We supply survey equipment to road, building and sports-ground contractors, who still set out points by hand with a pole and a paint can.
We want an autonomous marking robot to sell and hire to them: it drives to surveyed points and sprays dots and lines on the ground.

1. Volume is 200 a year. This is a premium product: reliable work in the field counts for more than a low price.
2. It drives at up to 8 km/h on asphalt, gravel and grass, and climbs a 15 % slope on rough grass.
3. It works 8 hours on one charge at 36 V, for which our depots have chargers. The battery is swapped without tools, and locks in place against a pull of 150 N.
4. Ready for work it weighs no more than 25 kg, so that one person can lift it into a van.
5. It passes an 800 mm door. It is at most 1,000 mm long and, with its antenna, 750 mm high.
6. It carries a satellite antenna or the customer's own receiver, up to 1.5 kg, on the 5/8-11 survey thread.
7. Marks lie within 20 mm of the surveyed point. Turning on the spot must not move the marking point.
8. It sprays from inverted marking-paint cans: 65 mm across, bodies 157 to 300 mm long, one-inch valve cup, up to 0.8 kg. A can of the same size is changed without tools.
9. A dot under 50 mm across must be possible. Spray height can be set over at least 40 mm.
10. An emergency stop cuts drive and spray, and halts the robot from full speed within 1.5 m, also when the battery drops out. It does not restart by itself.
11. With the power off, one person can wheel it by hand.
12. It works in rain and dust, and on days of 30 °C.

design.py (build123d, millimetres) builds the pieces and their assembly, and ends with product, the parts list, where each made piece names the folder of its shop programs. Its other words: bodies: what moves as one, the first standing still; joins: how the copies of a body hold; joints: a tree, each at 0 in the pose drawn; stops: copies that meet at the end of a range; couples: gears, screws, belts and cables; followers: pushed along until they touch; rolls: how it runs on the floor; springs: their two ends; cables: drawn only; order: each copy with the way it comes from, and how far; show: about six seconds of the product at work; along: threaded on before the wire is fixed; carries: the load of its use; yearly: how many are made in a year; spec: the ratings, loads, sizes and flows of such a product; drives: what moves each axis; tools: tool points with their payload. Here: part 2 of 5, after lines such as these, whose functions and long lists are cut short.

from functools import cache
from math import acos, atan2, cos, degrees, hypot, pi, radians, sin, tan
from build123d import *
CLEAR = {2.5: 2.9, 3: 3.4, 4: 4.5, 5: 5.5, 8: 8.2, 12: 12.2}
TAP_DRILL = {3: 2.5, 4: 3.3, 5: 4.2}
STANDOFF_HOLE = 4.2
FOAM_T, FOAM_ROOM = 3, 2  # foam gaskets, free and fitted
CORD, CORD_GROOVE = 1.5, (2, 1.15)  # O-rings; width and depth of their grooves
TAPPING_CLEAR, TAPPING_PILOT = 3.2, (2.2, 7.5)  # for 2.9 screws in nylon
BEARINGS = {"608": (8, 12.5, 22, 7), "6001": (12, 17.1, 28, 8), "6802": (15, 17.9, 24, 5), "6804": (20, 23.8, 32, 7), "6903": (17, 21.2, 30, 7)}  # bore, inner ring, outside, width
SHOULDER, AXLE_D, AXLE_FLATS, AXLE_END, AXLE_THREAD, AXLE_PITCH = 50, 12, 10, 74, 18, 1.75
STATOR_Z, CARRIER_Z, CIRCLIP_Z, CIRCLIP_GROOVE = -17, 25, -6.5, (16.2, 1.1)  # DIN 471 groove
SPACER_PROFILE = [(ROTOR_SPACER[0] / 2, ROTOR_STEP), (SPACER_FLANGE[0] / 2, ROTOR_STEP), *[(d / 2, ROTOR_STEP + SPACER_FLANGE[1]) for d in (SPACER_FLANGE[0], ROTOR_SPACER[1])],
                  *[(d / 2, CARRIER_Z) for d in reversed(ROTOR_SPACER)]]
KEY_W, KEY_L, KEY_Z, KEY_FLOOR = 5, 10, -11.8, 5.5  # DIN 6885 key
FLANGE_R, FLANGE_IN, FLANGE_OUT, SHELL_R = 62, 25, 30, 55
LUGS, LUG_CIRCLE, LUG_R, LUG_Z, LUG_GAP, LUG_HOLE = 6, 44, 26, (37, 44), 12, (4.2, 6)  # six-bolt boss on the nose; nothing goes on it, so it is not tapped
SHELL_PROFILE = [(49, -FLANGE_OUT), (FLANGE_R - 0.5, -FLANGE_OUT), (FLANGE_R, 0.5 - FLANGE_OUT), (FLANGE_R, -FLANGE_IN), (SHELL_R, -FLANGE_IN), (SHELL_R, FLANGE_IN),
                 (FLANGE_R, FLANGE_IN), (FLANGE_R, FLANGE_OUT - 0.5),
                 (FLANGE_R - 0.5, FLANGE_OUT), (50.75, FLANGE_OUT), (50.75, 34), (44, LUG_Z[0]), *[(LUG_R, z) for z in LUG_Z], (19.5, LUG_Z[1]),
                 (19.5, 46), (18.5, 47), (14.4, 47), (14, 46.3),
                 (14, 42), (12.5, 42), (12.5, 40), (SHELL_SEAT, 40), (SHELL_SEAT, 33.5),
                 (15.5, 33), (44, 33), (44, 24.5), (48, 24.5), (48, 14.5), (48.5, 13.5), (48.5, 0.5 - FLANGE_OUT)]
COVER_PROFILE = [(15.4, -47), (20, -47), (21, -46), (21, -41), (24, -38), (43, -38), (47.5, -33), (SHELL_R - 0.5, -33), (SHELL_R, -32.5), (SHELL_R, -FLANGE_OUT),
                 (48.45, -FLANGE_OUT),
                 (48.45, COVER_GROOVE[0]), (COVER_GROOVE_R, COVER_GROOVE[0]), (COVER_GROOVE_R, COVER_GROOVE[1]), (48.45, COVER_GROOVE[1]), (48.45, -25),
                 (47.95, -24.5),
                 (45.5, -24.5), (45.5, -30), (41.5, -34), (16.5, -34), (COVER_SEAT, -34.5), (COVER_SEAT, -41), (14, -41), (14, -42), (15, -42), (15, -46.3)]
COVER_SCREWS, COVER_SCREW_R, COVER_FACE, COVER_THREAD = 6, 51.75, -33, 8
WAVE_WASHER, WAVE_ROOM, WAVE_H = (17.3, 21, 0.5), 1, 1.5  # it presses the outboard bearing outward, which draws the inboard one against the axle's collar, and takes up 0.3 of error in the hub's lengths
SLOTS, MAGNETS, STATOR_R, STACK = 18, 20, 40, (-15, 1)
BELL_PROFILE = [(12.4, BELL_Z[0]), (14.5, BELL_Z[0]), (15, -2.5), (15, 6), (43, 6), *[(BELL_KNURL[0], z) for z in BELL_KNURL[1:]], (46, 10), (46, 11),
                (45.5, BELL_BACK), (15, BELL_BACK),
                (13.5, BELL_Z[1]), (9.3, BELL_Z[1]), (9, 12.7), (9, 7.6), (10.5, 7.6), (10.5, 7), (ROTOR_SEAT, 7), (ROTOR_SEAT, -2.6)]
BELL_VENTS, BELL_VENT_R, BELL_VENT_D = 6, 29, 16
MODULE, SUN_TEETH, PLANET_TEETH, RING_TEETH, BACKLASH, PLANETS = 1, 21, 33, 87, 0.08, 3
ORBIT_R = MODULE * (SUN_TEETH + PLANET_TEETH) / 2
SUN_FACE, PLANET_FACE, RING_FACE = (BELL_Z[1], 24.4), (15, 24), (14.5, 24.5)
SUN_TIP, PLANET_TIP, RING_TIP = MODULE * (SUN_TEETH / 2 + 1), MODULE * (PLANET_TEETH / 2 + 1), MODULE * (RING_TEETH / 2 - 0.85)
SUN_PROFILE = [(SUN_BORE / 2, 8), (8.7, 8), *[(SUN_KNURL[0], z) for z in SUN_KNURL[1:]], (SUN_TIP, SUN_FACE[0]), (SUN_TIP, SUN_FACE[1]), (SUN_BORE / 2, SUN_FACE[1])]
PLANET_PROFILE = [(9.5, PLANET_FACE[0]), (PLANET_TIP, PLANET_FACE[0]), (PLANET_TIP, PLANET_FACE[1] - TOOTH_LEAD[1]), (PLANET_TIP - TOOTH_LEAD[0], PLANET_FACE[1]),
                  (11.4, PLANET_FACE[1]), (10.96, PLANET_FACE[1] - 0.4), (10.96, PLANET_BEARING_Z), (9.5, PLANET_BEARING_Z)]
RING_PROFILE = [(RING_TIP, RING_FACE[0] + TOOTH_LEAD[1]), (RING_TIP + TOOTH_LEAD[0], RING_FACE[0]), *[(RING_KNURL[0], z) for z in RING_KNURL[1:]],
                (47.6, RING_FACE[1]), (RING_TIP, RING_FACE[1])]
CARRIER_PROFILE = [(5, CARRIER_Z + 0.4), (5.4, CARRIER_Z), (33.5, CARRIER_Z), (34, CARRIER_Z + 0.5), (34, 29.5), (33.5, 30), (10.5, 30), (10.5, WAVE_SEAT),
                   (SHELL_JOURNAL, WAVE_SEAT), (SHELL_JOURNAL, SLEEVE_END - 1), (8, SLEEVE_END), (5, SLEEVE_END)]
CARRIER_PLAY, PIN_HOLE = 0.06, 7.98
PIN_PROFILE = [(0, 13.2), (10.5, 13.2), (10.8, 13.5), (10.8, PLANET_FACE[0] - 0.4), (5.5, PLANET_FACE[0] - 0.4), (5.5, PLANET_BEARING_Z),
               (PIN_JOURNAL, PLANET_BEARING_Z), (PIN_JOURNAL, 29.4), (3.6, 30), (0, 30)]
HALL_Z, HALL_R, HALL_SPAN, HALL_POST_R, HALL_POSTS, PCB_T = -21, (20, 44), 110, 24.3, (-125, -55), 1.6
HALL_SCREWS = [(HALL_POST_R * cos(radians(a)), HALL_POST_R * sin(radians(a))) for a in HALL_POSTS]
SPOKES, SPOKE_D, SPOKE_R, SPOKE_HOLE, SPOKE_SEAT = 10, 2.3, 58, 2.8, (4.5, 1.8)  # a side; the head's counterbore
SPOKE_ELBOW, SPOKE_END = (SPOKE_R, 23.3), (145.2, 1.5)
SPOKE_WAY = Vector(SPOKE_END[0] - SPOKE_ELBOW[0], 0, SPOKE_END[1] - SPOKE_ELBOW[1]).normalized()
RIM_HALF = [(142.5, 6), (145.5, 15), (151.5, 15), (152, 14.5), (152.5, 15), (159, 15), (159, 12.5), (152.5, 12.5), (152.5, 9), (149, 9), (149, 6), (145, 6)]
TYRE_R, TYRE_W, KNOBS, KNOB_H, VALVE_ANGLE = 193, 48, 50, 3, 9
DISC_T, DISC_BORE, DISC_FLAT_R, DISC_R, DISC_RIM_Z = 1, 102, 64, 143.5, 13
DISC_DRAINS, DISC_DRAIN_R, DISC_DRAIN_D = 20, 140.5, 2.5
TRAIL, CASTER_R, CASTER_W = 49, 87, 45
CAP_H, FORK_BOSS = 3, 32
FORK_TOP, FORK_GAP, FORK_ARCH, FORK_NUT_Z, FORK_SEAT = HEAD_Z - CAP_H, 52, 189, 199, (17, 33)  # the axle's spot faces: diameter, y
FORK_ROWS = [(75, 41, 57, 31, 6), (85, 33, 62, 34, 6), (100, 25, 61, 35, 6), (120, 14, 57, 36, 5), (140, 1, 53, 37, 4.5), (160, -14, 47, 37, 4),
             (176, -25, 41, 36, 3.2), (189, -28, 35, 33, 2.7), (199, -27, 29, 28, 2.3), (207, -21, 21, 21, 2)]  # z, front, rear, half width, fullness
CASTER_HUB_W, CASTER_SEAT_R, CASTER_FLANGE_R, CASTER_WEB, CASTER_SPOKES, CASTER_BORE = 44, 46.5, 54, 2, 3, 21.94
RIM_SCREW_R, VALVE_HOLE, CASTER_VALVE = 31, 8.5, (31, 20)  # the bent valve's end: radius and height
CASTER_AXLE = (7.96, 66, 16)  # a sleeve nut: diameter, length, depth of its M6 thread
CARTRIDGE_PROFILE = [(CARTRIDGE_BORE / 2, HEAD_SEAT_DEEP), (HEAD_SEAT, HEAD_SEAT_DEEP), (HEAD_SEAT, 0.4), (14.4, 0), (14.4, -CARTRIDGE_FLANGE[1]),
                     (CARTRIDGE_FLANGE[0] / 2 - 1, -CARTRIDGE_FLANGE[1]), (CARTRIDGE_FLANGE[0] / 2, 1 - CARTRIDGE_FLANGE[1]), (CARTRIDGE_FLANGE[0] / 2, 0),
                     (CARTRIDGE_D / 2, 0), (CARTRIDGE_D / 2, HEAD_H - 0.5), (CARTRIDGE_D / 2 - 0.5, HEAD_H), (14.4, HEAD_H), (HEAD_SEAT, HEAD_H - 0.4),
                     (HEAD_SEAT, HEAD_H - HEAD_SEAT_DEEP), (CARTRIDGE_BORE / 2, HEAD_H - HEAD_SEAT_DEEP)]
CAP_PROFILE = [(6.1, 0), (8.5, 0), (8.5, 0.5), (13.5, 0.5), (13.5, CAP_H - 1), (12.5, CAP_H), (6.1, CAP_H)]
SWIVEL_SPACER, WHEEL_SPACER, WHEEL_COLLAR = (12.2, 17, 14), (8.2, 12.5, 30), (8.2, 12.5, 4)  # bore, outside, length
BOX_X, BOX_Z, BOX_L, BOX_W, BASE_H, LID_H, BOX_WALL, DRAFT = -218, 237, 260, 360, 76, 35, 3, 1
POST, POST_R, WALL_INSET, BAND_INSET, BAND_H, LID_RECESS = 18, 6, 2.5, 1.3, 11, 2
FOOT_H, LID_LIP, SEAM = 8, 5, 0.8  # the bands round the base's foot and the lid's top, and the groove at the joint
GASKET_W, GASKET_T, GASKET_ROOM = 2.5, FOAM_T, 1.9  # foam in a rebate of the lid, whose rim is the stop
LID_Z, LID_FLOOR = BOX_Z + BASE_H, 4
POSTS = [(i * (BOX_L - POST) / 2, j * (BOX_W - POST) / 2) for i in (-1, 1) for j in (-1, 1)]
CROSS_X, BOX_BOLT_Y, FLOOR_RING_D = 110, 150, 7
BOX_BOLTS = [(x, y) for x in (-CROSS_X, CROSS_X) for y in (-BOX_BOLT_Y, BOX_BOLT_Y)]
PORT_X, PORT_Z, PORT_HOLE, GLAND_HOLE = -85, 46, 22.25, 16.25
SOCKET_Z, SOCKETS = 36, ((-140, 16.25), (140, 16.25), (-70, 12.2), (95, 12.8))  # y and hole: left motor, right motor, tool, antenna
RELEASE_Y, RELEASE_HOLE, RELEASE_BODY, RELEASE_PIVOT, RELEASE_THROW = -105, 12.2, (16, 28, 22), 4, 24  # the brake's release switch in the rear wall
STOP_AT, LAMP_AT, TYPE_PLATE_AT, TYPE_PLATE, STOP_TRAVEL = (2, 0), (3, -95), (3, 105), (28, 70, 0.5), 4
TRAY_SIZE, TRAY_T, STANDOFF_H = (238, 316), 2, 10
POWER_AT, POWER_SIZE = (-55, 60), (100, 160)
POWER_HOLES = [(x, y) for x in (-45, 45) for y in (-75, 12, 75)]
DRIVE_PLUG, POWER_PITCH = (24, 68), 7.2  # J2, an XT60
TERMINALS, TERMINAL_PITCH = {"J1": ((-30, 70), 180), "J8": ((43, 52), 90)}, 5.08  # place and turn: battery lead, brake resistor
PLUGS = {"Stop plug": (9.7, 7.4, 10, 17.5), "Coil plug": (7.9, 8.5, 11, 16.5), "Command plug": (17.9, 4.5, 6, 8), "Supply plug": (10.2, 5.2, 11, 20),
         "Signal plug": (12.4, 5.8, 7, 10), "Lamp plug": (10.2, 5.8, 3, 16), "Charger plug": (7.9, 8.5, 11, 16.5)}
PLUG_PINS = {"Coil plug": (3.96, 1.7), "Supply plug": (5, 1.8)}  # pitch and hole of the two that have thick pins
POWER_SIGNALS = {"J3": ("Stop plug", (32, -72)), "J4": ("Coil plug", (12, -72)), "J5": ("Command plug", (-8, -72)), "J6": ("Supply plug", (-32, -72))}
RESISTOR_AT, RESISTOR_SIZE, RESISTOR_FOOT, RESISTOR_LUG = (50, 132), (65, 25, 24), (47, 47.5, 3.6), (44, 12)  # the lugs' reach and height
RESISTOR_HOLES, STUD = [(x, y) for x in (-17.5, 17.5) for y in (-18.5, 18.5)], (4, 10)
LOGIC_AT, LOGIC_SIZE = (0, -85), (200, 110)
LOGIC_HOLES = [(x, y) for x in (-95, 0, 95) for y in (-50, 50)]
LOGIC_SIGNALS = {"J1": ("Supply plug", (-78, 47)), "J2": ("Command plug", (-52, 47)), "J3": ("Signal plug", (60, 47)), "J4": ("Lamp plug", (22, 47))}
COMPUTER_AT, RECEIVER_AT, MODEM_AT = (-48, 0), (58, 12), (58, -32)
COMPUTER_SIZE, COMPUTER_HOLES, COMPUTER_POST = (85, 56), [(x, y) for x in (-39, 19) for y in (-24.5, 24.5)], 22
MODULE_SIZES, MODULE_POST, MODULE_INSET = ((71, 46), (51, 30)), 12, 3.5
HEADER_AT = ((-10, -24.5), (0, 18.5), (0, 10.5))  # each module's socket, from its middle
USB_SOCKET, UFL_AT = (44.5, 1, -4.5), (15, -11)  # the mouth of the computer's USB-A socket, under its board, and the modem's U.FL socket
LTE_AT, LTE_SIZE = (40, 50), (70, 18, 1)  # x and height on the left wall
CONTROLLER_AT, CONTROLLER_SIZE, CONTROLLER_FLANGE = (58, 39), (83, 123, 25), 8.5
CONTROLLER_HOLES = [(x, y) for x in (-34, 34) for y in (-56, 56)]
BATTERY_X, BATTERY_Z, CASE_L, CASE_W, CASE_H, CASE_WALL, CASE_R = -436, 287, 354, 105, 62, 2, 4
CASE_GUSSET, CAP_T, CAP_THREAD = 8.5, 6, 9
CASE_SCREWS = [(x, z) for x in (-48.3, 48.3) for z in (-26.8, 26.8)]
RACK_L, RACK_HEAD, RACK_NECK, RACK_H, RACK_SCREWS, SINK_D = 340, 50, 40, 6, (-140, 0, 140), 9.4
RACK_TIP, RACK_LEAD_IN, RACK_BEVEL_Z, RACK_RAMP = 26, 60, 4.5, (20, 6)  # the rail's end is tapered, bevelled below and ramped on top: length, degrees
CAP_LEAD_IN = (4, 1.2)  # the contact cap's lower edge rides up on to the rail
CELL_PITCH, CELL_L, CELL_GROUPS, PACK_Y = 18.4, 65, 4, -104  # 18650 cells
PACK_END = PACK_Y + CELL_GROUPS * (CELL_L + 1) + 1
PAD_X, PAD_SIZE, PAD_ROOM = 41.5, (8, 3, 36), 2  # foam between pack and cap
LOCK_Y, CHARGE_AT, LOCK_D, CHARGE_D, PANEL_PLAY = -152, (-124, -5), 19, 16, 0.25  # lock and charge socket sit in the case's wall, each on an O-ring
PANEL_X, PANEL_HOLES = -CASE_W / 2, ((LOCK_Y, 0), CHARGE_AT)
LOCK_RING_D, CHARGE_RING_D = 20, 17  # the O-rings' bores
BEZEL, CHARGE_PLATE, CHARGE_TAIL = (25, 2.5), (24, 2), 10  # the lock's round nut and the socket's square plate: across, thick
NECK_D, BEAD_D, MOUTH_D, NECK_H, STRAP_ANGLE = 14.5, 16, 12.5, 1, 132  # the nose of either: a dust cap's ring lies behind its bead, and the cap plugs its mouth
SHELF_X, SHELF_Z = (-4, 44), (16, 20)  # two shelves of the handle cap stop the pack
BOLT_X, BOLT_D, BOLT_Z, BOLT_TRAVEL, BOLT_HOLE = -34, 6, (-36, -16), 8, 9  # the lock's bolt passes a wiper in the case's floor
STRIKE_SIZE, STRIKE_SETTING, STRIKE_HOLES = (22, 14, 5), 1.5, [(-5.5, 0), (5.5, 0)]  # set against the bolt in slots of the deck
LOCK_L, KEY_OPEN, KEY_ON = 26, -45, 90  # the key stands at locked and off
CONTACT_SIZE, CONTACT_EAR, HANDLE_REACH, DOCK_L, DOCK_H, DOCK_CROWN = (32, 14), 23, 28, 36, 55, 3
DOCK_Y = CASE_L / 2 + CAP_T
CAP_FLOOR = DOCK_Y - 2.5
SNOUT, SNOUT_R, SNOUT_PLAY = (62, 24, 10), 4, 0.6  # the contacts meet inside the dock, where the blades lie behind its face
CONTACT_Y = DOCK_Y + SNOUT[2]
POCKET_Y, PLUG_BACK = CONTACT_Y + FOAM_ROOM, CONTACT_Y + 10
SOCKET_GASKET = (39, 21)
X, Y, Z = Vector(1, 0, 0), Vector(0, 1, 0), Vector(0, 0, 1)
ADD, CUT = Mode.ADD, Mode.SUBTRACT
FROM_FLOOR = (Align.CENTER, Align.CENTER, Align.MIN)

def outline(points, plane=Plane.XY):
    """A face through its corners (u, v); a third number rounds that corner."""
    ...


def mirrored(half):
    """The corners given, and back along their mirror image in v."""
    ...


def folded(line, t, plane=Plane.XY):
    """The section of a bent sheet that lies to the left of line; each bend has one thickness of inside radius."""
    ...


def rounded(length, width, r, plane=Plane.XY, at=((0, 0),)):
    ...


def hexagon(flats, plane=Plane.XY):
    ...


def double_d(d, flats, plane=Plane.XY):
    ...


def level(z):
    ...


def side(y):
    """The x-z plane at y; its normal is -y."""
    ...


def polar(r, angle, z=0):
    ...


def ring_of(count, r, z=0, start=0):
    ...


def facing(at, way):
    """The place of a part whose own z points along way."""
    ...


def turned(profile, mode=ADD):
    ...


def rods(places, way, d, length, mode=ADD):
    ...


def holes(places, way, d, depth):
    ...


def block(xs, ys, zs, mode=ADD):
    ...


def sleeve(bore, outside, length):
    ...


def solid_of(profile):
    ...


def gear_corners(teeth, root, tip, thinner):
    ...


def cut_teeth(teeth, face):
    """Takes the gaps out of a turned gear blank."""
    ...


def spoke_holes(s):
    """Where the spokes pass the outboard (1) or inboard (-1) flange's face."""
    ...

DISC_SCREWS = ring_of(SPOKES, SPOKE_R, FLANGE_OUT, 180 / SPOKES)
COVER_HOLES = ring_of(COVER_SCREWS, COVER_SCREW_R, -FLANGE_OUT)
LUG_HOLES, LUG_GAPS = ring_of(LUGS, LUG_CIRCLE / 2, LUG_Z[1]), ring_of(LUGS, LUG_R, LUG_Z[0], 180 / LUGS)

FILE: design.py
@cache
def make_hub_shell():
    with BuildPart() as part:
        turned(SHELL_PROFILE)
        for s in (-1, 1):
            holes(spoke_holes(s), Z * -s, SPOKE_HOLE, FLANGE_OUT - FLANGE_IN)
            holes(spoke_holes(s), Z * -s, *SPOKE_SEAT)
        holes(DISC_SCREWS, -Z, 3, FLANGE_OUT - FLANGE_IN)  # ten, between the spokes
        holes(COVER_HOLES, Z, 3, COVER_THREAD)
        holes(COVER_HOLES, Z, TAP_DRILL[3], COVER_THREAD + 2)
        holes(LUG_GAPS, Z, LUG_GAP, LUG_Z[1] - LUG_Z[0])
        holes(LUG_HOLES, -Z, *LUG_HOLE)
    return part.part


@cache
def make_hub_cover():
    with BuildPart() as part:
        turned(COVER_PROFILE)
        holes(COVER_HOLES, -Z, CLEAR[3], -FLANGE_OUT - COVER_FACE)
    return part.part


@cache
def make_stator():
    """Laminations on a keyed spider, with two posts for the Hall board."""
    with BuildPart() as part:
        with BuildSketch(level(STACK[0])):
            Circle(STATOR_R)
            Circle(STATOR_R - 2, mode=CUT)
            with PolarLocations(STATOR_R - 1, SLOTS, 180 / SLOTS):
                Rectangle(4, 2.5, mode=CUT)
            with PolarLocations(32.5, SLOTS):
                Rectangle(12, 4.5)
            Circle(27)
            Circle(22, mode=CUT)
        extrude(amount=STACK[1] - STACK[0])
        turned([(8.5, STATOR_Z), (14, STATOR_Z), (14, STACK[0]), (22, STACK[0]), (22, -11), (14, -11), (14, CIRCLIP_Z), (8.5, CIRCLIP_Z)])
        holes(ring_of(6, 18, STACK[0]), Z, 6, 4)
        block((-KEY_W / 2, KEY_W / 2), (0, KEY_FLOOR + KEY_W + 0.3), (STATOR_Z, CIRCLIP_Z), CUT)
        rods([(*p, HALL_Z) for p in HALL_SCREWS], Z, 5, STACK[0] - HALL_Z)
        holes([(*p, HALL_Z) for p in HALL_SCREWS], Z, 2.5, 5.5)
    return part.part


@cache
def make_windings():
    with BuildPart() as part:
        for k in range(SLOTS):
            plane = Plane(polar(28, 360 * k / SLOTS, sum(STACK) / 2), x_dir=Z, z_dir=polar(1, 360 * k / SLOTS))
            with BuildSketch(plane):
                RectangleRounded(STACK[1] - STACK[0] + 8, 9.4, 4)
                Rectangle(STACK[1] - STACK[0], 4.5, mode=CUT)
            extrude(amount=9)
        turned([(27.2, -18.5), (28.6, -18.5), (28.6, -16.5), (27.2, -16.5)])
    return part.part


@cache
def make_magnet_ring():
    with BuildPart() as part:
        with BuildSketch(level(-18.5)):
            Circle(43.5)
            Circle(STATOR_R + 0.5, mode=CUT)
            with PolarLocations(42, MAGNETS):
                Rectangle(5, 1.5, mode=CUT)
        extrude(amount=20.5)
        turned([(43.5, -18.5), (46, -18.5), (46, 10), (43.5, 10)])
    return part.part


@cache
def make_rotor_bell():
    with BuildPart() as part:
        turned(BELL_PROFILE)
        holes(ring_of(BELL_VENTS, BELL_VENT_R), Z, BELL_VENT_D, SUN_FACE[0])
    return part.part


@cache
def make_rotor_spacer():
    """It stands still inside the sun, clamped between the axle's step and the carrier; its flange keeps the rotor's bearings on their journal."""
    with BuildPart() as part:
        turned(SPACER_PROFILE)
    return part.part


@cache
def make_sun_gear():
    with BuildPart() as part:
        turned(SUN_PROFILE)
        cut_teeth(SUN_TEETH, SUN_FACE)
    return part.part


@cache
def make_planet_gear():
    with BuildPart() as part:
        turned(PLANET_PROFILE)
        cut_teeth(PLANET_TEETH, PLANET_FACE)
    return part.part


def ring_corners():
    return gear_corners(RING_TEETH, RING_TIP - 0.05, MODULE * (RING_TEETH / 2 + 1.25), -BACKLASH)


@cache
def make_ring_gear():
    with BuildPart() as part:
        turned(RING_PROFILE)
        extrude(outline(ring_corners(), level(RING_FACE[0])), RING_FACE[1] - RING_FACE[0], mode=CUT)
    return part.part


@cache
def make_planet_carrier():
    """It stands still on the axle's flats; its sleeve carries the outboard bearing and seal."""
    with BuildPart() as part:
        turned(CARRIER_PROFILE)
        extrude(double_d(AXLE_D + CARRIER_PLAY, AXLE_FLATS + CARRIER_PLAY), SHOULDER, mode=CUT)
        holes(ring_of(PLANETS, ORBIT_R), Z, PIN_HOLE, SHOULDER)
    return part.part


@cache
def make_wave_washer():
    """Three waves; its crests are drawn into the faces that they press."""
    bore, outside, t = WAVE_WASHER
    waves = [Edge.make_spline([polar(d / 2, a, (WAVE_H - t) * (1 + cos(radians(3 * a))) / 2) for a in range(0, 360, 15)], periodic=True) for d in (bore, outside)]
    with BuildPart() as part:
        add(Solid.extrude(Face.make_surface_from_curves(*waves), Z * t))
    return part.part


@cache
def make_planet_pin():
    """Its wide head keeps the gear on its bearing when the acetal is warm."""
    with BuildPart() as part:
        turned(PIN_PROFILE)
    return part.part


@cache
def make_hall_board():
    with BuildPart() as part:
        with BuildSketch():
            Circle(HALL_R[1])
            Circle(HALL_R[0], mode=CUT)
            Polygon((0, 0), *[tuple(polar(2 * HALL_R[1], -90 + k * HALL_SPAN / 2))[:2] for k in (-1, 0, 1)], align=None, mode=Mode.INTERSECT)
        extrude(amount=PCB_T)
        holes([(*p, 0) for p in HALL_SCREWS], Z, 2.7, PCB_T)
    return part.part


@cache
def make_torque_washer():
    """Two tangs lie in the tab's slot, with the motor's cable between them."""
    with BuildPart() as part:
        Cylinder(11, 3, align=FROM_FLOOR)
        extrude(double_d(AXLE_D + 0.2, AXLE_FLATS + 0.1), 3, mode=CUT)
        for s in (-1, 1):
            block((s * 3, s * 5), (6.3, 9.6), (-3, 0))
    return part.part


@cache
def make_dome_nut():
    with BuildPart() as part:
        turned([(0, 9.6), (8.55, 9.6), (8.55, 24, 8.5), (0, 24)])
        extrude(hexagon(18), 9.6)
        holes([(0, 0, 0)], Z, AXLE_D, 14.4)
    return part.part


# Drive wheel

NIPPLE = facing((SPOKE_END[0], 0, SPOKE_END[1]), SPOKE_WAY)
LACING = [Rot(0, 0, 360 * k / SPOKES) for k in range(SPOKES)] + [Rot(0, 0, 360 * (k + 0.5) / SPOKES) * Rot(180, 0, 0) for k in range(SPOKES)]


@cache
def make_spoke():
    seat = FLANGE_OUT - SPOKE_SEAT[1]
    with BuildPart() as part:
        with BuildLine(Plane.XZ) as path:
            FilletPolyline((SPOKE_R, seat), SPOKE_ELBOW, SPOKE_END, radius=2)
        with BuildSketch(Plane((SPOKE_R, 0, seat))) as wire:
            Circle(SPOKE_D / 2)
        sweep(wire.sketch, path.wire())
        rods([(SPOKE_R, 0, seat)], Z, 4.2, 1.4)
    return part.part


@cache
def make_nipple():
    return solid_of([(SPOKE_D / 2, -13), (2.2, -13), (2.2, 0), (3.5, 0), (3.5, 1), (2.5, 2.2), (SPOKE_D / 2, 2.2)])


@cache
def make_rim():
    with BuildPart() as part:
        turned(mirrored(RIM_HALF))
        with Locations(*[place * NIPPLE for place in LACING]):
            Cylinder(2.35, 12, mode=CUT)
            Cylinder(3.7, 3, align=FROM_FLOOR, mode=CUT)
        holes([polar(135, VALVE_ANGLE)], polar(1, VALVE_ANGLE), VALVE_HOLE, 15)
    return part.part


@cache
def make_rim_tape():
    with BuildPart() as part:
        turned(mirrored([(149, 9), (149.8, 9)]))
        holes([polar(145, VALVE_ANGLE)], polar(1, VALVE_ANGLE), VALVE_HOLE, 10)
    return part.part


def casing(inset, foot):
    """The tyre's section, inset from its outside, down to the radius foot."""
    r, crown = TYRE_W / 2 - inset, TYRE_R - KNOB_H - inset
    with BuildSketch(Plane.XZ) as sketch:
        with BuildLine():
            bead, heel = 12.5 - inset, 159.2 + inset / 2
            Polyline((heel, bead), (foot, bead), (foot, -bead), (heel, -bead))
            for s in (-1, 1):
                ThreePointArc((heel, s * bead), (163 + inset * 0.7, s * (r - 3.2 + inset * 0.2)), (171, s * r))
                ThreePointArc((171, s * r), (171 + (crown - 171) * 0.74, s * r * 0.7), (crown, 0))
        make_face()
    return sketch.sketch


@cache
def make_tyre():
    with BuildPart() as part:
        revolve(casing(0, 152.5), Axis.Z)
        knobs = []
        for lean, r, z, phase in ((0, 190, 0, 0), (24, 188, 9.5, 0.5), (52, 182.5, 18.5, 0)):
            for s in (-1, 1) if z else (1,):
                knobs += [Rot(0, 0, 360 * (k + phase) / KNOBS) * Pos(r, 0, s * z) * Rot(0, 90 - s * lean, 0) for k in range(KNOBS)]
        with Locations(*knobs):
            Box(7, 14, 2 * KNOB_H - 0.3)
        revolve(casing(3, 150), Axis.Z, mode=CUT)
    return part.part


@cache
def make_inner_tube():
    with BuildPart() as part:
        revolve(casing(3.6, 149.8), Axis.Z)
        revolve(casing(4.6, 150.8), Axis.Z, mode=CUT)
        rods([polar(150.3, VALVE_ANGLE)], -polar(1, VALVE_ANGLE), 8, 26)
        rods([polar(124.3, VALVE_ANGLE)], -polar(1, VALVE_ANGLE), 10, 11)  # the valve's cap
    return part.part


DISC_LINE = [(DISC_BORE / 2, FLANGE_OUT), (DISC_FLAT_R, FLANGE_OUT), (DISC_R, DISC_RIM_Z)]


@cache
def make_wheel_disc():
    with BuildPart() as part:
        revolve(folded(DISC_LINE, DISC_T, Plane.XZ), Axis.Z)
        holes(DISC_SCREWS, Z, CLEAR[3], DISC_T)
        holes(ring_of(DISC_DRAINS, DISC_DRAIN_R), Z, DISC_DRAIN_D, FLANGE_OUT)
    return part.part


# Caster, about the foot of its swivel axis

def fork_section(z, front, rear, half, full):
    power = lambda v: abs(v) ** (2 / full) * (1 if v > 0 else -1)
    turns = [2 * pi * (k + 0.5) / 24 for k in range(24)]
    points = [Vector((front + rear) / 2 + (rear - front) / 2 * power(cos(t)), half * power(sin(t)), z) for t in turns]
    return Face(Wire([Edge.make_spline(points, periodic=True, parameters=list(range(25)))]))


def fork_body():
    with BuildPart() as part:
        loft([fork_section(*row) for row in FORK_ROWS])
        rods([(0, 0, FORK_TOP)], -Z, FORK_BOSS, 7)
    return part.part


def fork_room():
    """The arch for the wheel, and the pocket that holds the stem's nut."""
    with BuildPart() as part:
        extrude(outline([(-FORK_GAP / 2, 0), (FORK_GAP / 2, 0), (FORK_GAP / 2, FORK_ARCH, 20), (-FORK_GAP / 2, FORK_ARCH, 20)], Plane.YZ), 2 * CASTER_R, both=True)
        extrude(hexagon(18.6, level(FORK_NUT_Z)), -CASTER_R / 2)
    return part.part


def make_caster_fork():
    body, room = fork_body(), fork_room()
    with BuildPart() as part:
        add(body)
        add(room, mode=CUT)
        holes([(0, 0, FORK_TOP)], -Z, CLEAR[12], FORK_TOP - FORK_NUT_Z)
        holes([(TRAIL, -FORK_GAP, CASTER_R)], Y, CLEAR[8], 2 * FORK_GAP)
        for s in (-1, 1):
            holes([(TRAIL, s * FORK_SEAT[1], CASTER_R)], Y * s, FORK_SEAT[0], 5)
    return part.part


RIM_SCREWS = ring_of(CASTER_SPOKES, RIM_SCREW_R, CASTER_WEB, 60)
TYRE_ROOM = mirrored([(CASTER_SEAT_R, 9), (CASTER_SEAT_R + 8, 11), (CASTER_SEAT_R + 17, CASTER_W / 2 - 4, 8), (CASTER_R - 12, CASTER_W / 2 - 5, 6), (CASTER_R - 6, 5, 6)])


@cache
def make_caster_hub():
    """One half of the split rim: boss, web and bead seat, with two ribs on each spoke and half of the valve's hole."""
    r, flange, web, half, bore, deep = CASTER_SEAT_R, CASTER_FLANGE_R, CASTER_WEB, CASTER_HUB_W / 2, CASTER_BORE / 2, BEARINGS["608"][3]
    with BuildPart() as part:
        turned([(9.95, 0), (10.2, half - deep), (bore, half - deep), (bore, half - 0.4), (bore + 0.4, half), (13.3, half), (13.65, web, 1), (r - 3.2, web, 1),
                (r - 2.8, 17, 3), (flange, 17, 0.8), (flange, 14.3), (r, 13.8), (r, 0)])
        with BuildSketch() as windows:
            Circle(r - 6)
            Circle(19, mode=CUT)
            with PolarLocations(r / 2, CASTER_SPOKES, 60):
                Rectangle(r, 20, mode=CUT)
            fillet(windows.vertices(), 5)
        extrude(amount=web, mode=CUT)
        with BuildSketch():
            with PolarLocations(27.5, CASTER_SPOKES, 60):
                with Locations((0, -8), (0, 8)):
                    Rectangle(33, 2.2)
        extrude(amount=10, taper=1)
        holes(RIM_SCREWS, -Z, CLEAR[4], web)
        holes([(r - 8, 0, 0)], X, VALVE_HOLE, 9)
    return part.part


def make_caster_tyre():
    r, flange, half = CASTER_SEAT_R, CASTER_FLANGE_R, CASTER_W / 2
    with BuildPart() as part:
        turned(mirrored([(r, 13.8), (flange + 0.2, 14.3), (flange + 0.2, 17), (flange + 9, half, 12), (CASTER_R - 9, half - 1, 10), (CASTER_R - 2, 11), (CASTER_R - 3.5, 10.5),
                         (CASTER_R - 3, 9), (CASTER_R - 1.2, 9),
                         (CASTER_R - 0.3, 4), (CASTER_R - 2, 4), (CASTER_R - 2, 2.5), (CASTER_R, 2.5)]))
        turned(TYRE_ROOM, CUT)
        with Locations((0, 0, half - 0.7), (0, 0, 0.7 - half)):
            Torus(flange + 15, 1)  # a ridge on each sidewall
    return part.part


def make_caster_tube():
    """With its bent valve and that valve's cap."""
    section, (r, top) = outline(TYRE_ROOM, Plane.XZ), CASTER_VALVE
    air = offset(section, -1)
    with BuildPart() as part:
        revolve(section, Axis.Z)
        revolve(air, Axis.Z, mode=CUT)
        with BuildLine(Plane.XZ) as path:
            FilletPolyline((CASTER_SEAT_R + 0.5, 0), (r, 0), (r, top - 8), radius=6)
        with BuildSketch(Plane.YZ.offset(CASTER_SEAT_R + 0.5)) as stem:
            Circle(3.5)
        sweep(stem.sketch, path.wire())
        rods([(r, 0, top)], -Z, 9, 9)
    return part.part


def make_caster_nut():
    """The wheel's axle: a sleeve nut with a button head."""
    d, length, deep = CASTER_AXLE
    with BuildPart() as part:
        turned([(0, deep - length), (3, deep - length), (3, -length), (d / 2 - 0.4, -length), (d / 2, 0.4 - length), (d / 2, 0), (7, 0), (7, 0.7), (6, 2), (3.4, 3.4), (0, 3.4)])
        extrude(hexagon(5, level(3.4)), -3, mode=CUT)
    return part.part


def make_swivel_cartridge():
    """Both bearing seats are turned in one piece, which goes into the head tube after welding and coating; its flange carries the nose."""
    with BuildPart() as part:
        turned(CARTRIDGE_PROFILE)
    return part.part


@cache
def make_swivel_cap():
    with BuildPart() as part:
        turned(CAP_PROFILE)
    return part.part


def make_swivel_spacer():
    return sleeve(*SWIVEL_SPACER)


def make_wheel_spacer():
    return sleeve(*WHEEL_SPACER)


@cache
def make_wheel_collar():
    return sleeve(*WHEEL_COLLAR)


# Electronics box: a stock enclosure, which its supplier drills. Base and lid are drafted away from the joint between them.

SLOPE = tan(radians(DRAFT))


def box_plan(inset, z):
    return rounded(BOX_L - 2 * inset, BOX_W - 2 * inset, POST_R + 1, level(z))


def box_room(inset, z):
    """The room inside the walls and the four posts."""
    x, y = [size / 2 - WALL_INSET - BOX_WALL - inset for size in (BOX_L, BOX_W)]
    u, v = [size / 2 - POST - inset for size in (BOX_L, BOX_W)]
    quarter = [(x, v, 2), (u, v, POST_R), (u, y, 2)]
    return outline(mirrored(quarter + [(-p[0], *p[1:]) for p in reversed(quarter)]), level(z))


def drafted(plan, inset, start, end, mode=ADD):
    loft([plan(inset, start), plan(inset + abs(end - start) * SLOPE, end)], ruled=True, mode=mode)


def box_outside(joint, wall_end, post_end, rim):
    """Wall and corner posts, with a band at the joint and another, rim wide, at the wall's far end."""
    way = 1 if wall_end > joint else -1
    drafted(box_plan, WALL_INSET, joint, wall_end)
    loft([box_plan(BAND_INSET + SEAM, joint), box_plan(BAND_INSET, joint + way * SEAM)])
    drafted(box_plan, BAND_INSET, joint + way * SEAM, joint + way * BAND_H)
    drafted(box_plan, BAND_INSET + (abs(wall_end - joint) - rim) * SLOPE, wall_end - way * rim, wall_end)
    for p in POSTS:
        drafted(lambda inset, z: rounded(POST - 2 * inset, POST - 2 * inset, POST_R, level(z), [p]), 0, joint, post_end)


def wall_face(half, z):
    """How far out the base's wall lies at a height."""
    return half - WALL_INSET - (BASE_H - z) * SLOPE


def base_ports():
    """Each opening in the base's walls: its middle on the outside, the wall's normal, its diameter."""
    out = lambda way: (way - Z * SLOPE).normalized()
    flank_y = wall_face(BOX_W / 2, PORT_Z)
    return [(Vector(PORT_X, -flank_y, PORT_Z), out(-Y), PORT_HOLE), (Vector(PORT_X, flank_y, PORT_Z), out(Y), GLAND_HOLE),
            *[(Vector(wall_face(BOX_L / 2, SOCKET_Z), y, SOCKET_Z), out(X), d) for y, d in SOCKETS],
            (Vector(wall_face(BOX_L / 2, PORT_Z), RELEASE_Y, PORT_Z), out(X), RELEASE_HOLE)]

def make_box_base():
    with BuildPart() as part:
        box_outside(BASE_H, 0, 0, FOOT_H)
        drafted(box_room, 0, BASE_H, BOX_WALL, CUT)
        fillet(part.edges().filter_by_position(Axis.Z, BOX_WALL - 0.01, BOX_WALL + 0.01), 0.8)
        with Locations(*POSTS):
            Cone(5.5, 4.8, BASE_H - 12, align=FROM_FLOOR, mode=CUT)
        with Locations(*[(*p, BASE_H - 12) for p in POSTS]):
            Cone(2.38, 2.5, 12, align=FROM_FLOOR, mode=CUT)  # for the inserts
        core = solid_of([(4.5, BASE_H), (4.7, BASE_H - 9), (6.3, BASE_H - 9), (6.5, BASE_H)])
        with Locations(*POSTS):
            add(core, mode=CUT)
        holes([(*p, 0) for p in BOX_BOLTS], Z, FLOOR_RING_D + 2 * CORD, CORD_GROOVE[1])  # O-rings seal the floor to the cross tubes
        holes([(*p, 0) for p in BOX_BOLTS], Z, CLEAR[5], BOX_WALL)
        for at, way, d in base_ports():
            holes([at + way], -way, d, BOX_WALL + 2)
    return part.part


def make_box_lid():
    roof = LID_H - LID_RECESS
    with BuildPart() as part:
        box_outside(0, roof - 2, LID_H, LID_LIP)
        inset = BAND_INSET + (roof - 2) * SLOPE
        loft([box_plan(inset, roof - 2), box_plan(inset + 4, roof)])
        drafted(box_room, 0, 0, roof - BOX_WALL, CUT)
        fillet(part.edges().filter_by_position(Axis.Z, roof - BOX_WALL - 0.01, roof - BOX_WALL + 0.01), 0.8)
        extrude(box_room(-GASKET_W - 0.2, 0), GASKET_ROOM, mode=CUT)
        with Locations(*[(*p, LID_FLOOR) for p in POSTS]):
            Cone(5, 5.5, LID_H - LID_FLOOR, align=FROM_FLOOR, mode=CUT)
        holes([(*p, 0) for p in POSTS], Z, CLEAR[4], LID_FLOOR)
        holes([(*STOP_AT, 0), (*LAMP_AT, 0)], Z, PORT_HOLE, LID_H)  # 22 mm panel holes
    return part.part


def make_lid_gasket():
    with BuildPart() as part:
        extrude(box_room(-GASKET_W, 0), GASKET_T)
        extrude(box_room(0, 0), GASKET_T, mode=CUT)
    return part.part


def make_type_plate():
    with BuildPart() as part:
        extrude(rounded(*TYPE_PLATE[:2], 3), TYPE_PLATE[2])
    return part.part


def moved(at, points):
    return [(at[0] + x, at[1] + y) for x, y in points]


def module_holes(size):
    return [(i * (size[0] / 2 - MODULE_INSET), j * (size[1] / 2 - MODULE_INSET)) for i in (-1, 1) for j in (-1, 1)]


MODULE_POSTS = [p for at, size in zip((RECEIVER_AT, MODEM_AT), MODULE_SIZES) for p in moved(at, module_holes(size))]
COMPUTER_POSTS, RESISTOR_STUDS = moved(COMPUTER_AT, COMPUTER_HOLES), moved(RESISTOR_AT, RESISTOR_HOLES)
BOARD_POSTS = moved(POWER_AT, POWER_HOLES) + moved(LOGIC_AT, LOGIC_HOLES)
STANDOFFS = BOARD_POSTS + moved(CONTROLLER_AT, CONTROLLER_HOLES)


def make_board_plate():
    with BuildPart() as part:
        extrude(rounded(*TRAY_SIZE, 5), TRAY_T)
        holes([(*p, 0) for p in BOX_BOLTS], Z, CLEAR[5], TRAY_T)
        holes([(*p, 0) for p in STANDOFFS], Z, STANDOFF_HOLE, TRAY_T)
        holes([(*p, 0) for p in RESISTOR_STUDS], Z, STUD[0], TRAY_T)
    return part.part


def thick_pin_holes(sockets):
    for name, (x, y) in sockets.values():
        if name in PLUG_PINS:
            pitch, d = PLUG_PINS[name]
            holes([(x + s * pitch / 2, y, 0) for s in (-1, 1)], Z, d, PCB_T)


def make_power_board():
    with BuildPart() as part:
        extrude(rounded(*POWER_SIZE, 3), PCB_T)
        holes([(*p, 0) for p in POWER_HOLES], Z, 3.2, PCB_T)
        holes([(DRIVE_PLUG[0] + s * POWER_PITCH / 2, DRIVE_PLUG[1], 0) for s in (-1, 1)], Z, 4.5, PCB_T)
        thick_pin_holes(POWER_SIGNALS)
    return part.part


def make_logic_board():
    with BuildPart() as part:
        extrude(rounded(*LOGIC_SIZE, 3), PCB_T)
        holes([(*p, 0) for p in LOGIC_HOLES], Z, 3.2, PCB_T)
        holes([(*p, 0) for p in COMPUTER_POSTS + MODULE_POSTS], Z, STANDOFF_HOLE, PCB_T)
        thick_pin_holes(LOGIC_SIGNALS)
    return part.part


def make_motor_controller():
    """A finned two-channel controller on a flanged base, with its terminals at the ends."""
    (w, l, h), flange = CONTROLLER_SIZE, CONTROLLER_FLANGE
    with BuildPart() as part:
        extrude(rounded(w, l, 4), flange)
        block((-w / 2 + 2, w / 2 - 2), (-l / 2 + 12, l / 2 - 12), (flange, h - 5))
        with Locations((0, 0, h - 2.5)):
            with GridLocations(7, 1, 6, 1):
                Box(2, l - 30, 5)
        for s in (-1, 1):
            block((-26, 26), (s * (l / 2 - 12), s * (l / 2 - 2)), (flange, h - 5))
        holes([(*p, 0) for p in CONTROLLER_HOLES], Z, 4.5, flange)
    return part.part


def make_brake_resistor():
    """An aluminium-clad resistor with a lug at each end; its foot lies on the board plate, in heat paste."""
    (l, w, h), (reach, z) = RESISTOR_SIZE, RESISTOR_LUG
    with BuildPart() as part:
        extrude(rounded(*RESISTOR_FOOT[:2], 2), RESISTOR_FOOT[2])
        block((-l / 2, l / 2), (-w / 2, w / 2), (0, h - 3))
        with Locations((0, 0, h - 1.5)):
            with GridLocations(1, 4.6, 1, 6):
                Box(l, 2, 3)
        for d, length in ((12, l + 8), (4, 2 * reach)):
            rods([(-length / 2, 0, z)], X, d, length)
        holes([(*p, 0) for p in RESISTOR_HOLES], Z, 4.4, RESISTOR_FOOT[2])
    return part.part


def make_release_switch():
    """About the wall's outer face; its screw terminals look along +x."""
    w, l, deep = RELEASE_BODY
    with BuildPart() as part:
        extrude(rounded(w, l, 2, level(-BOX_WALL)), -deep)
        turned([(0, -BOX_WALL), (6, -BOX_WALL), (6, 2 * RELEASE_PIVOT), (4, 2 * RELEASE_PIVOT), (4, 0), (0, 0)])
    return part.part


def make_release_lever():
    """About its pivot."""
    with BuildPart() as part:
        turned([(0, 0), (1.7, 0), (2.5, 16, 2), (0, 16)])
        Sphere(3.95)
    return part.part


def module(size, rows, y, chips):
    """A plug-in board with its header and that header's socket; chips: x range, y range, height."""
    height = MODULE_POST - PCB_T
    with BuildPart() as part:
        extrude(rounded(*size, 3, level(height)), PCB_T)
        block((-1.27 * rows, 1.27 * rows), (y - 2.5, y + 2.5), (0, height))
        holes([(*p, height) for p in module_holes(size)], Z, 3.2, PCB_T)
        for xs, ys, h in chips:
            block(xs, ys, (height + PCB_T, height + PCB_T + h))
    return part.part


def make_computer():
    """A Raspberry Pi 4 with its header in a raised socket; chips and jacks hang under its board."""
    face, (hx, hy), (x, y, z) = COMPUTER_POST - PCB_T, HEADER_AT[0], USB_SOCKET
    jacks = [((x - 17.5, x), (v - 6.6, v + 6.6), 16) for v in (y, 19)] + [((x - 21.5, x), (-25.75, -9.75), 13.5)]
    with BuildPart() as part:
        extrude(rounded(*COMPUTER_SIZE, 3, level(face)), PCB_T)
        block((hx - 25.4, hx + 25.4), (hy - 2.5, hy + 2.5), (0, face))
        holes([(*p, face) for p in COMPUTER_HOLES], Z, 2.7, PCB_T)
        for xs, ys, h in [*jacks, ((-21, -6), (-12, 3), 2.4), ((-3, 7), (-12, 3), 1.2), ((-35.8, -26.8), (21.5, 29), 3.2)]:
            block(xs, ys, (face - h, face))
        block((-42.5, -29), (-6, 6), (face + PCB_T, face + PCB_T + 1.4))  # the memory card's holder
        block((x - 9, x), (y - 6, y + 6), (face + z - 2.25, face + z + 2.25), CUT)
    return part.part


def make_usb_plug():
    """A right-angled USB-A plug, about its socket's mouth."""
    with BuildPart() as part:
        block((-9, 3), (-6, 6), (-2.25, 2.25))
        extrude(rounded(12, 18, 2, level(-4), [(9, -1)]), 8)
        rods([(9, -10, 0)], -Y, 6, 6)
    return part.part


def make_receiver():
    return module(MODULE_SIZES[0], 10, HEADER_AT[1][1], [((-28, 12), (-17, 13), 3), ((24, 31), (-3.5, 3.5), 7)])


def make_modem():
    x, y = UFL_AT
    return module(MODULE_SIZES[1], 10, HEADER_AT[2][1], [((-18, 8), (-12, 10), 2.5), ((11, 23), (-7, 7), 1.5), ((x - 1.5, x + 1.5), (y - 1.5, y + 1.5), 2.5)])


def make_modem_antenna():
    with BuildPart() as part:
        extrude(rounded(*LTE_SIZE[:2], 2), LTE_SIZE[2])
    return part.part


@cache
def make_power_plug():
    with BuildPart() as part:
        extrude(outline([(-8, -4), (5.5, -4), (8, -1.5), (8, 1.5), (5.5, 4), (-8, 4)]), 20)
    return part.part


@cache
def make_terminal():
    """A two-pole screw terminal; the wires enter from -y."""
    with BuildPart() as part:
        extrude(outline([(-5.3, 0), (5.9, 0), (5.9, 11), (3.5, 18), (-3, 18), (-5.3, 11)], Plane.YZ), TERMINAL_PITCH, both=True)
        for s in (-1, 1):
            holes([(s * TERMINAL_PITCH / 2, 0, 18)], -Z, 4, 3)
            holes([(s * TERMINAL_PITCH / 2, -5.3, 5)], Y, 3.4, 3)
    return part.part


@cache
def plug(name):
    """A board socket with its plug in it."""
    length, width, socket, top = PLUGS[name]
    with BuildPart() as part:
        Box(length, width, socket, align=FROM_FLOOR)
        Box(length - 1.8, width - 1.8, top, align=FROM_FLOOR)
    return part.part


def make_stop_switch():
    with BuildPart() as part:
        turned([(0, -42), (10.5, -42), (10.5, -16), (11, -16), (11, 0), (13, 0), (13, 21), (8.1, 21), (8.1, 5), (0, 5)])
    return part.part


def make_stop_button():
    with BuildPart() as part:
        turned([(0, 5 + STOP_TRAVEL), (8, 5 + STOP_TRAVEL), (8, 25), (13.2, 25), (13.2, 21), (14.5, 21), (14.5, 31), (18.5, 34), (18.5, 38.5, 2), (0, 41)])
    return part.part


def make_lamp_base():
    with BuildPart() as part:
        turned([(0, -16), (11, -16), (11, 0), (36, 0), (36, 8), (35, 9), (14, 9), (14, 12), (0, 12)])
    return part.part


def make_lamp_tower():
    with BuildPart() as part:
        extrude(hexagon(22, level(12)), 34)
        for z in (22, 36):
            for a in range(30, 360, 60):
                rods([polar(10.5, a, z)], polar(1, a), 5, 4)
    return part.part


def make_lamp_dome():
    with BuildPart() as part:
        turned([(32, 9), (35, 9), (35, 19), (32.5, 21), (31, 70, 30), (0, 70), (0, 68), (29, 68, 28), (30.5, 19), (32, 18)])
        with PolarLocations(32, 12):
            with Locations((0, 0, 29)):
                Box(2, 2, 20)
    return part.part


def make_usb_port():
    with BuildPart() as part:
        turned([(0, -16), (11, -16), (11, 0), (14, 0), (14, 3), (11, 3), (11, 11), (0, 11)])
        block((-6.5, 6.5), (-3, 3), (1, 11), CUT)
    return part.part


def make_port_cap():
    with BuildPart() as part:
        turned([(11, 3), (16.5, 3), (16.5, 14, 1.5), (0, 15), (0, 12), (11, 12)])
        holes(ring_of(8, 21), Z, 12, 16)
        with Locations((-19, 0, 4)):
            Torus(5, 0.9)  # the tether stands up
    return part.part


# Battery and rack

def case_corners():
    """Outside and inside of the extrusion, with the hooks that run under the rack rail's head."""
    w, h, t, g = CASE_W / 2, CASE_H / 2, CASE_WALL, CASE_GUSSET
    leg, lip = RACK_HEAD / 2 + 0.4, -h - RACK_H / 2 - 0.4
    half = [(leg, -h), (leg, lip), (RACK_NECK / 2 + 1, lip), (RACK_NECK / 2 + 1, lip - t), (leg + t, lip - t), (leg + t, -h), (w, -h, CASE_R), (w, h, CASE_R)]
    room = [(w - t - g, t - h), (w - t, t + g - h), (w - t, h - t - g), (w - t - g, h - t)]
    return [side_ + [(-p[0], *p[1:]) for p in reversed(side_)] for side_ in (half, room)]


def make_battery_case():
    outside, room = case_corners()
    with BuildPart() as part:
        extrude(outline(outside, side(0)), CASE_L / 2, both=True)
        extrude(outline(room, side(0)), CASE_L / 2, both=True, mode=CUT)
        for s in (-1, 1):
            holes([(x, s * CASE_L / 2, z) for x, z in CASE_SCREWS], Y * -s, 3, CAP_THREAD)
            holes([(x, s * CASE_L / 2, z) for x, z in CASE_SCREWS], Y * -s, TAP_DRILL[3], CAP_THREAD + 2)
        for at, d in zip(PANEL_HOLES, (LOCK_D, CHARGE_D)):
            holes([(PANEL_X, *at)], X, d + PANEL_PLAY, CASE_WALL)
        holes([(BOLT_X, LOCK_Y, -CASE_H / 2)], Z, BOLT_HOLE, CASE_WALL)
    return part.part


def end_cap(s):
    """The hollow plate of either cap, with its spigot."""
    w, h = CASE_W - 2 * CASE_WALL - 0.8, CASE_H - 2 * CASE_WALL - 0.8
    extrude(rounded(CASE_W, CASE_H, CASE_R, side(s * CASE_L / 2)), CAP_T, dir=Y * s)
    extrude(rounded(w, h, 16, side(s * CASE_L / 2)), 3, dir=Y * -s)
    extrude(rounded(w - 4, h - 4, 14, side(s * CAP_FLOOR)), 2 * CAP_T, dir=Y * -s, mode=CUT)


def cap_screw_holes(s):
    ends = [(x, s * (CASE_L / 2 + CAP_T), z) for x, z in CASE_SCREWS]
    holes(ends, Y * -s, CLEAR[3], CAP_T)
    holes(ends, Y * -s, 6.2, 2)


def make_handle_cap():
    face, w = -CASE_L / 2 - CAP_T, CASE_W / 2 - 8
    with BuildPart() as part:
        end_cap(-1)
        with BuildSketch(Plane.XY.offset(-20)):
            add(outline([(-w - 6, face), (-w - 2, face - HANDLE_REACH, 22), (w + 2, face - HANDLE_REACH, 22), (w + 6, face)]))
            add(outline([(-w, face), (-w + 3, face - HANDLE_REACH + 7, 16), (w - 3, face - HANDLE_REACH + 7, 16), (w, face)]), mode=CUT)
        extrude(amount=42)
        extrude(outline([(face, 22), (face - HANDLE_REACH - 1, 22), (face - HANDLE_REACH - 1, 8), (face - 14, 10, 12)], Plane.YZ), CASE_W, both=True, mode=CUT)
        extrude(outline([(face, -20), (face - HANDLE_REACH - 1, -20), (face - HANDLE_REACH - 1, -8)], Plane.YZ), CASE_W, both=True, mode=CUT)
        for s in (-1, 1):
            block(SHELF_X, (-CAP_FLOOR, PACK_Y), [s * z for z in SHELF_Z])
        block((40, 45), (-CAP_FLOOR, PACK_Y - 4), (-7, 0.6))  # a guide for the protection board's edge, with a funnel
        extrude(outline([(10 - CAP_FLOOR, -4.3), (PACK_Y - 9, -4.3), (PACK_Y - 4, -5.8), (PACK_Y - 4, -0.6), (PACK_Y - 9, -2.1), (10 - CAP_FLOOR, -2.1)], Plane.YZ.offset(40)),
                2.5, mode=CUT)
        cap_screw_holes(-1)
    return part.part


def contact_ears(y, z=0):
    return [(x, y, z) for x in (-CONTACT_EAR, CONTACT_EAR)]


def make_contact_cap():
    (w, h), (run, rise), floor = CONTACT_SIZE, CAP_LEAD_IN, -CASE_H / 2
    with BuildPart() as part:
        end_cap(1)
        for s in (-1, 1):
            block((s * PAD_X - 2, s * PAD_X + 2), (PACK_END + PAD_ROOM, CAP_FLOOR), (-PAD_SIZE[2] / 2, PAD_SIZE[2] / 2))
        extrude(rounded(*SNOUT[:2], SNOUT_R, side(CONTACT_Y)), SNOUT[2])
        chamfer(part.faces().sort_by(Axis.Y)[-1].edges(), 0.8)
        block((-w / 2 - 0.3, w / 2 + 0.3), (CAP_FLOOR, CONTACT_Y), (-h / 2 - 0.3, h / 2 + 0.3), CUT)
        extrude(rounded(*[size + 0.6 for size in SOCKET_GASKET], 2, side(CAP_FLOOR)), -FOAM_ROOM, mode=CUT)
        holes(contact_ears(CAP_FLOOR), Y, *TAPPING_PILOT)
        extrude(outline([(DOCK_Y - run, floor), (DOCK_Y, floor), (DOCK_Y, floor + rise)], Plane.YZ), RACK_HEAD / 2 + 5, both=True, mode=CUT)
        cap_screw_holes(1)
    return part.part


def foam_frame(outside, r, inside):
    with BuildPart() as part:
        extrude(rounded(*outside, r), FOAM_T)
        Box(*inside, 2 * FOAM_T, mode=CUT)
    return part.part


def make_socket_gasket():
    return foam_frame(SOCKET_GASKET, 2, CONTACT_SIZE)


def make_dock_gasket():
    """The snout's face closes on it, round the contacts."""
    return foam_frame(SNOUT[:2], SNOUT_R, (2 * CONTACT_EAR + 8.6, CONTACT_SIZE[1] + 0.6))


BLADES = (-10.5, -3.5, 3.5, 10.5)


def make_battery_socket():
    w, h = CONTACT_SIZE
    with BuildPart() as part:
        block((-w / 2, w / 2), (CAP_FLOOR, CONTACT_Y), (-h / 2, h / 2))
        block((-CONTACT_EAR - 4, CONTACT_EAR + 4), (CAP_FLOOR - 3, CAP_FLOOR), (-h / 2 - 5, h / 2 + 5))
        holes(contact_ears(CAP_FLOOR - 3), Y, TAPPING_CLEAR, 3)
        for x in BLADES:  # funnels lead the blades into the spring clamps
            half = [(1.8, CONTACT_Y), (0.6, CONTACT_Y - 3), (0.6, CONTACT_Y - 9.5)]
            extrude(outline([(x + dx, y) for dx, y in half] + [(x - dx, y) for dx, y in reversed(half)]), 5.2, both=True, mode=CUT)
    return part.part


def make_dock_plug():
    h = CONTACT_SIZE[1]
    with BuildPart() as part:
        block((-CONTACT_EAR - 4, CONTACT_EAR + 4), (CONTACT_Y + 0.5, PLUG_BACK), (-h / 2, h / 2))
        holes(contact_ears(CONTACT_Y), Y, TAPPING_CLEAR, 10)
        holes(contact_ears(CONTACT_Y), Y, 6, 7)
        for x in BLADES:
            block((x - 0.5, x + 0.5), (CONTACT_Y - 8, CONTACT_Y + 0.5), (-4, 4))
    return part.part


def make_cell_pack():
    """Sixty cells in four bundles, between holders that carry the nickel strips."""
    with BuildPart() as part:
        for k in range(CELL_GROUPS + 1):
            extrude(rounded(CASE_W - 2 * CASE_WALL - 0.4, CASE_H - 2 * CASE_WALL - 0.4, 15, side(PACK_Y + k * (CELL_L + 1))), -1)
        cells = [(i * CELL_PITCH, PACK_Y + 1 + k * (CELL_L + 1), j * CELL_PITCH) for i in range(-2, 3) for j in range(-1, 2) for k in range(CELL_GROUPS)]
        rods(cells, Y, 18.1, CELL_L)
    return part.part


@cache
def make_pack_pad():
    with BuildPart() as part:
        Box(*PAD_SIZE)
    return part.part


def make_protection_board():
    with BuildPart() as part:
        block((-15, 42), (PACK_Y - 60, PACK_Y), (-4, -2.4))
        block((-15, 42), (PACK_Y - 1.5, PACK_Y), (-14, 8))
        block((-6, 38), (PACK_Y - 55, PACK_Y - 25), (-2.4, 3))
        with Locations((16, PACK_Y - 13, -1.2)):
            with GridLocations(11, 1, 4, 1):
                Box(9, 10, 2.4)
    return part.part


def nose(z):
    """Corners of the neck, bead and mouth that carry a dust cap, from the neck's foot at z."""
    return [(NECK_D / 2, z), (NECK_D / 2, z + NECK_H), (BEAD_D / 2, z + NECK_H), (BEAD_D / 2 - 0.5, z + 2 * NECK_H), (MOUTH_D / 2, z + 2 * NECK_H)]


def ring_groove(bore, face, way):
    """Cuts an O-ring's groove into the face at that height."""
    width, depth = CORD_GROOVE
    r = (bore + CORD - width) / 2
    turned([(r, face), (r + width, face), (r + width, face + way * depth), (r, face + way * depth)], CUT)


def make_lock_barrel():
    """Along its own z from the case's face; the key goes in from +z to a blind keyway, and the bolt comes out at -x."""
    r, t, shoulder = LOCK_D / 2, BEZEL[1], -CASE_WALL - 3
    with BuildPart() as part:
        turned([(0, -LOCK_L), (11, -LOCK_L), (11, shoulder), (13, shoulder), (13, -CASE_WALL), (r, -CASE_WALL), (r, t), *nose(t), (MOUTH_D / 2, 1), (6.1, 1),
                (6.1, 4 - LOCK_L), (0, 4 - LOCK_L)])
        ring_groove(LOCK_RING_D, -CASE_WALL, -1)
        rods([(-7, 0, PANEL_X - BOLT_X)], -X, BOLT_D + 4, 19)
        holes([(BOLT_Z[1] + BOLT_TRAVEL + 0.5, 0, PANEL_X - BOLT_X)], -X, BOLT_D + 0.1, 20)
    return part.part


def make_lock_cylinder():
    with BuildPart() as part:
        rods([(0, 0, 1)], -Z, 12, LOCK_L - 3)
        block((-0.8, 0.8), (-3.5, 3.5), (-17, 1), CUT)
    return part.part


def make_lock_nut():
    """A round bezel, with two holes for a pin spanner."""
    r, t = BEZEL[0] / 2, BEZEL[1]
    with BuildPart() as part:
        turned([(LOCK_D / 2, 0), (r, 0), (r, t - 0.5), (r - 0.5, t), (LOCK_D / 2, t)])
        holes(ring_of(2, r - 1.5, t), -Z, 1.5, 1.5)
    return part.part


def make_strike():
    with BuildPart() as part:
        extrude(rounded(*STRIKE_SIZE[:2], 1), STRIKE_SIZE[2])
        holes([(*p, 0) for p in STRIKE_HOLES], Z, 4, STRIKE_SIZE[2])
    return part.part


def make_charge_socket():
    """Its pins are potted in a blind body."""
    (across, t), r = CHARGE_PLATE, CHARGE_D / 2
    with BuildPart() as part:
        extrude(rounded(across, across, 3), t)
        turned([(0, -CHARGE_TAIL), (r, -CHARGE_TAIL), (r, t), *nose(t), (0, t + 2 * NECK_H)])
        holes([(0, 0, -5)], Z, MOUTH_D, 10)
        rods([polar(3.4, a, -5) for a in (0, 60, 120, 180)], Z, 1.4, 5)
        ring_groove(CHARGE_RING_D, 0, 1)
    return part.part


@cache
def make_dust_cap():
    """A plug with a raised tab to peel it by; its strap folds back along +x to a ring on the nose's neck."""
    r, mouth, seat, t = BEAD_D / 2 + 1.5, MOUTH_D / 2, 2 * NECK_H, NECK_H
    with BuildPart() as part:
        turned([(0, seat), (mouth - 1.2, seat), (mouth - 1.2, 0), (mouth - 0.3, 0), (mouth, 0.5), (mouth, seat), (r, seat), (r, seat + t), (r - 1, seat + 1.5), (0, seat + 1.5)])
        extrude(outline([(r - 1, 0), (r + 6, 0, 1.4), (r + 6, seat + t, 1.4), (r - 1, seat + t), (r - 1, seat), (r + 5, seat, 0.4), (r + 5, t, 0.4), (r - 1, t)], Plane.XZ), 2.5,
                both=True)
        turned([(NECK_D / 2, 0), (r, 0), (r, t), (NECK_D / 2, t)])
        extrude(outline([(2 - r, seat), (2 - r, seat + 1.4), (-r - 4, seat + 3, 0.4), (-r - 4.5, seat + 1.8, 0.4), (-r, seat)], Plane.XZ), 3.5, both=True)
    return part.part


def make_bolt_wiper():
    """A grommet in the case's floor, about its underside; the bolt stays in it when withdrawn."""
    r, hole = BOLT_D / 2, BOLT_HOLE / 2
    return solid_of([(r, -0.6), (hole + 1.2, -0.6), (hole + 1.2, 0), (hole, 0), (hole, CASE_WALL), (hole + 0.7, CASE_WALL), (hole - 0.5, CASE_WALL + 2.8), (r, CASE_WALL + 2.8)])


def rack_corners():
    return [(s * x, z) for s in (1, -1) for x, z in [(RACK_NECK / 2, 0), (RACK_NECK / 2, RACK_H / 2), (RACK_HEAD / 2, RACK_H / 2), (RACK_HEAD / 2, RACK_H)][::s]]


def rack_taper(s):
    """Where one side's taper begins and ends, at the top of its bevel."""
    return Vector(s * RACK_TIP / 2, -RACK_L / 2, RACK_BEVEL_Z), Vector(s * RACK_HEAD / 2, RACK_LEAD_IN - RACK_L / 2, RACK_BEVEL_Z)


def make_rack_rail():
    """Its tapered end gathers the case's hooks from 8 to either side, and its bevels draw them down."""
    end, (run, angle) = -RACK_L / 2, RACK_RAMP
    with BuildPart() as part:
        extrude(outline(rack_corners(), side(0)), RACK_L / 2, both=True)
        for s in (-1, 1):
            tip, root = rack_taper(s)
            way = (root - tip).normalized()
            across = Plane(tip - way * 10, x_dir=way.cross(Z) * s, z_dir=way * -s)
            extrude(outline([(0, 2), (0, 0), (-5, -5), (RACK_HEAD / 2, -5), (RACK_HEAD / 2, 2)], across), RACK_LEAD_IN + 30, dir=way, mode=CUT)
        extrude(outline([(end, RACK_H), (end, RACK_H - run * tan(radians(angle))), (end + run, RACK_H)], Plane.YZ), RACK_HEAD / 2, both=True, mode=CUT)
        with Locations(*[(0, y, RACK_H) for y in RACK_SCREWS]):
            CounterSinkHole(CLEAR[4] / 2, SINK_D / 2, counter_sink_angle=90)
    return part.part


DOCK_LEAD, GROMMET_HOLE = (CASE_W / 2 - 1, DOCK_Y + 13, 12), 11
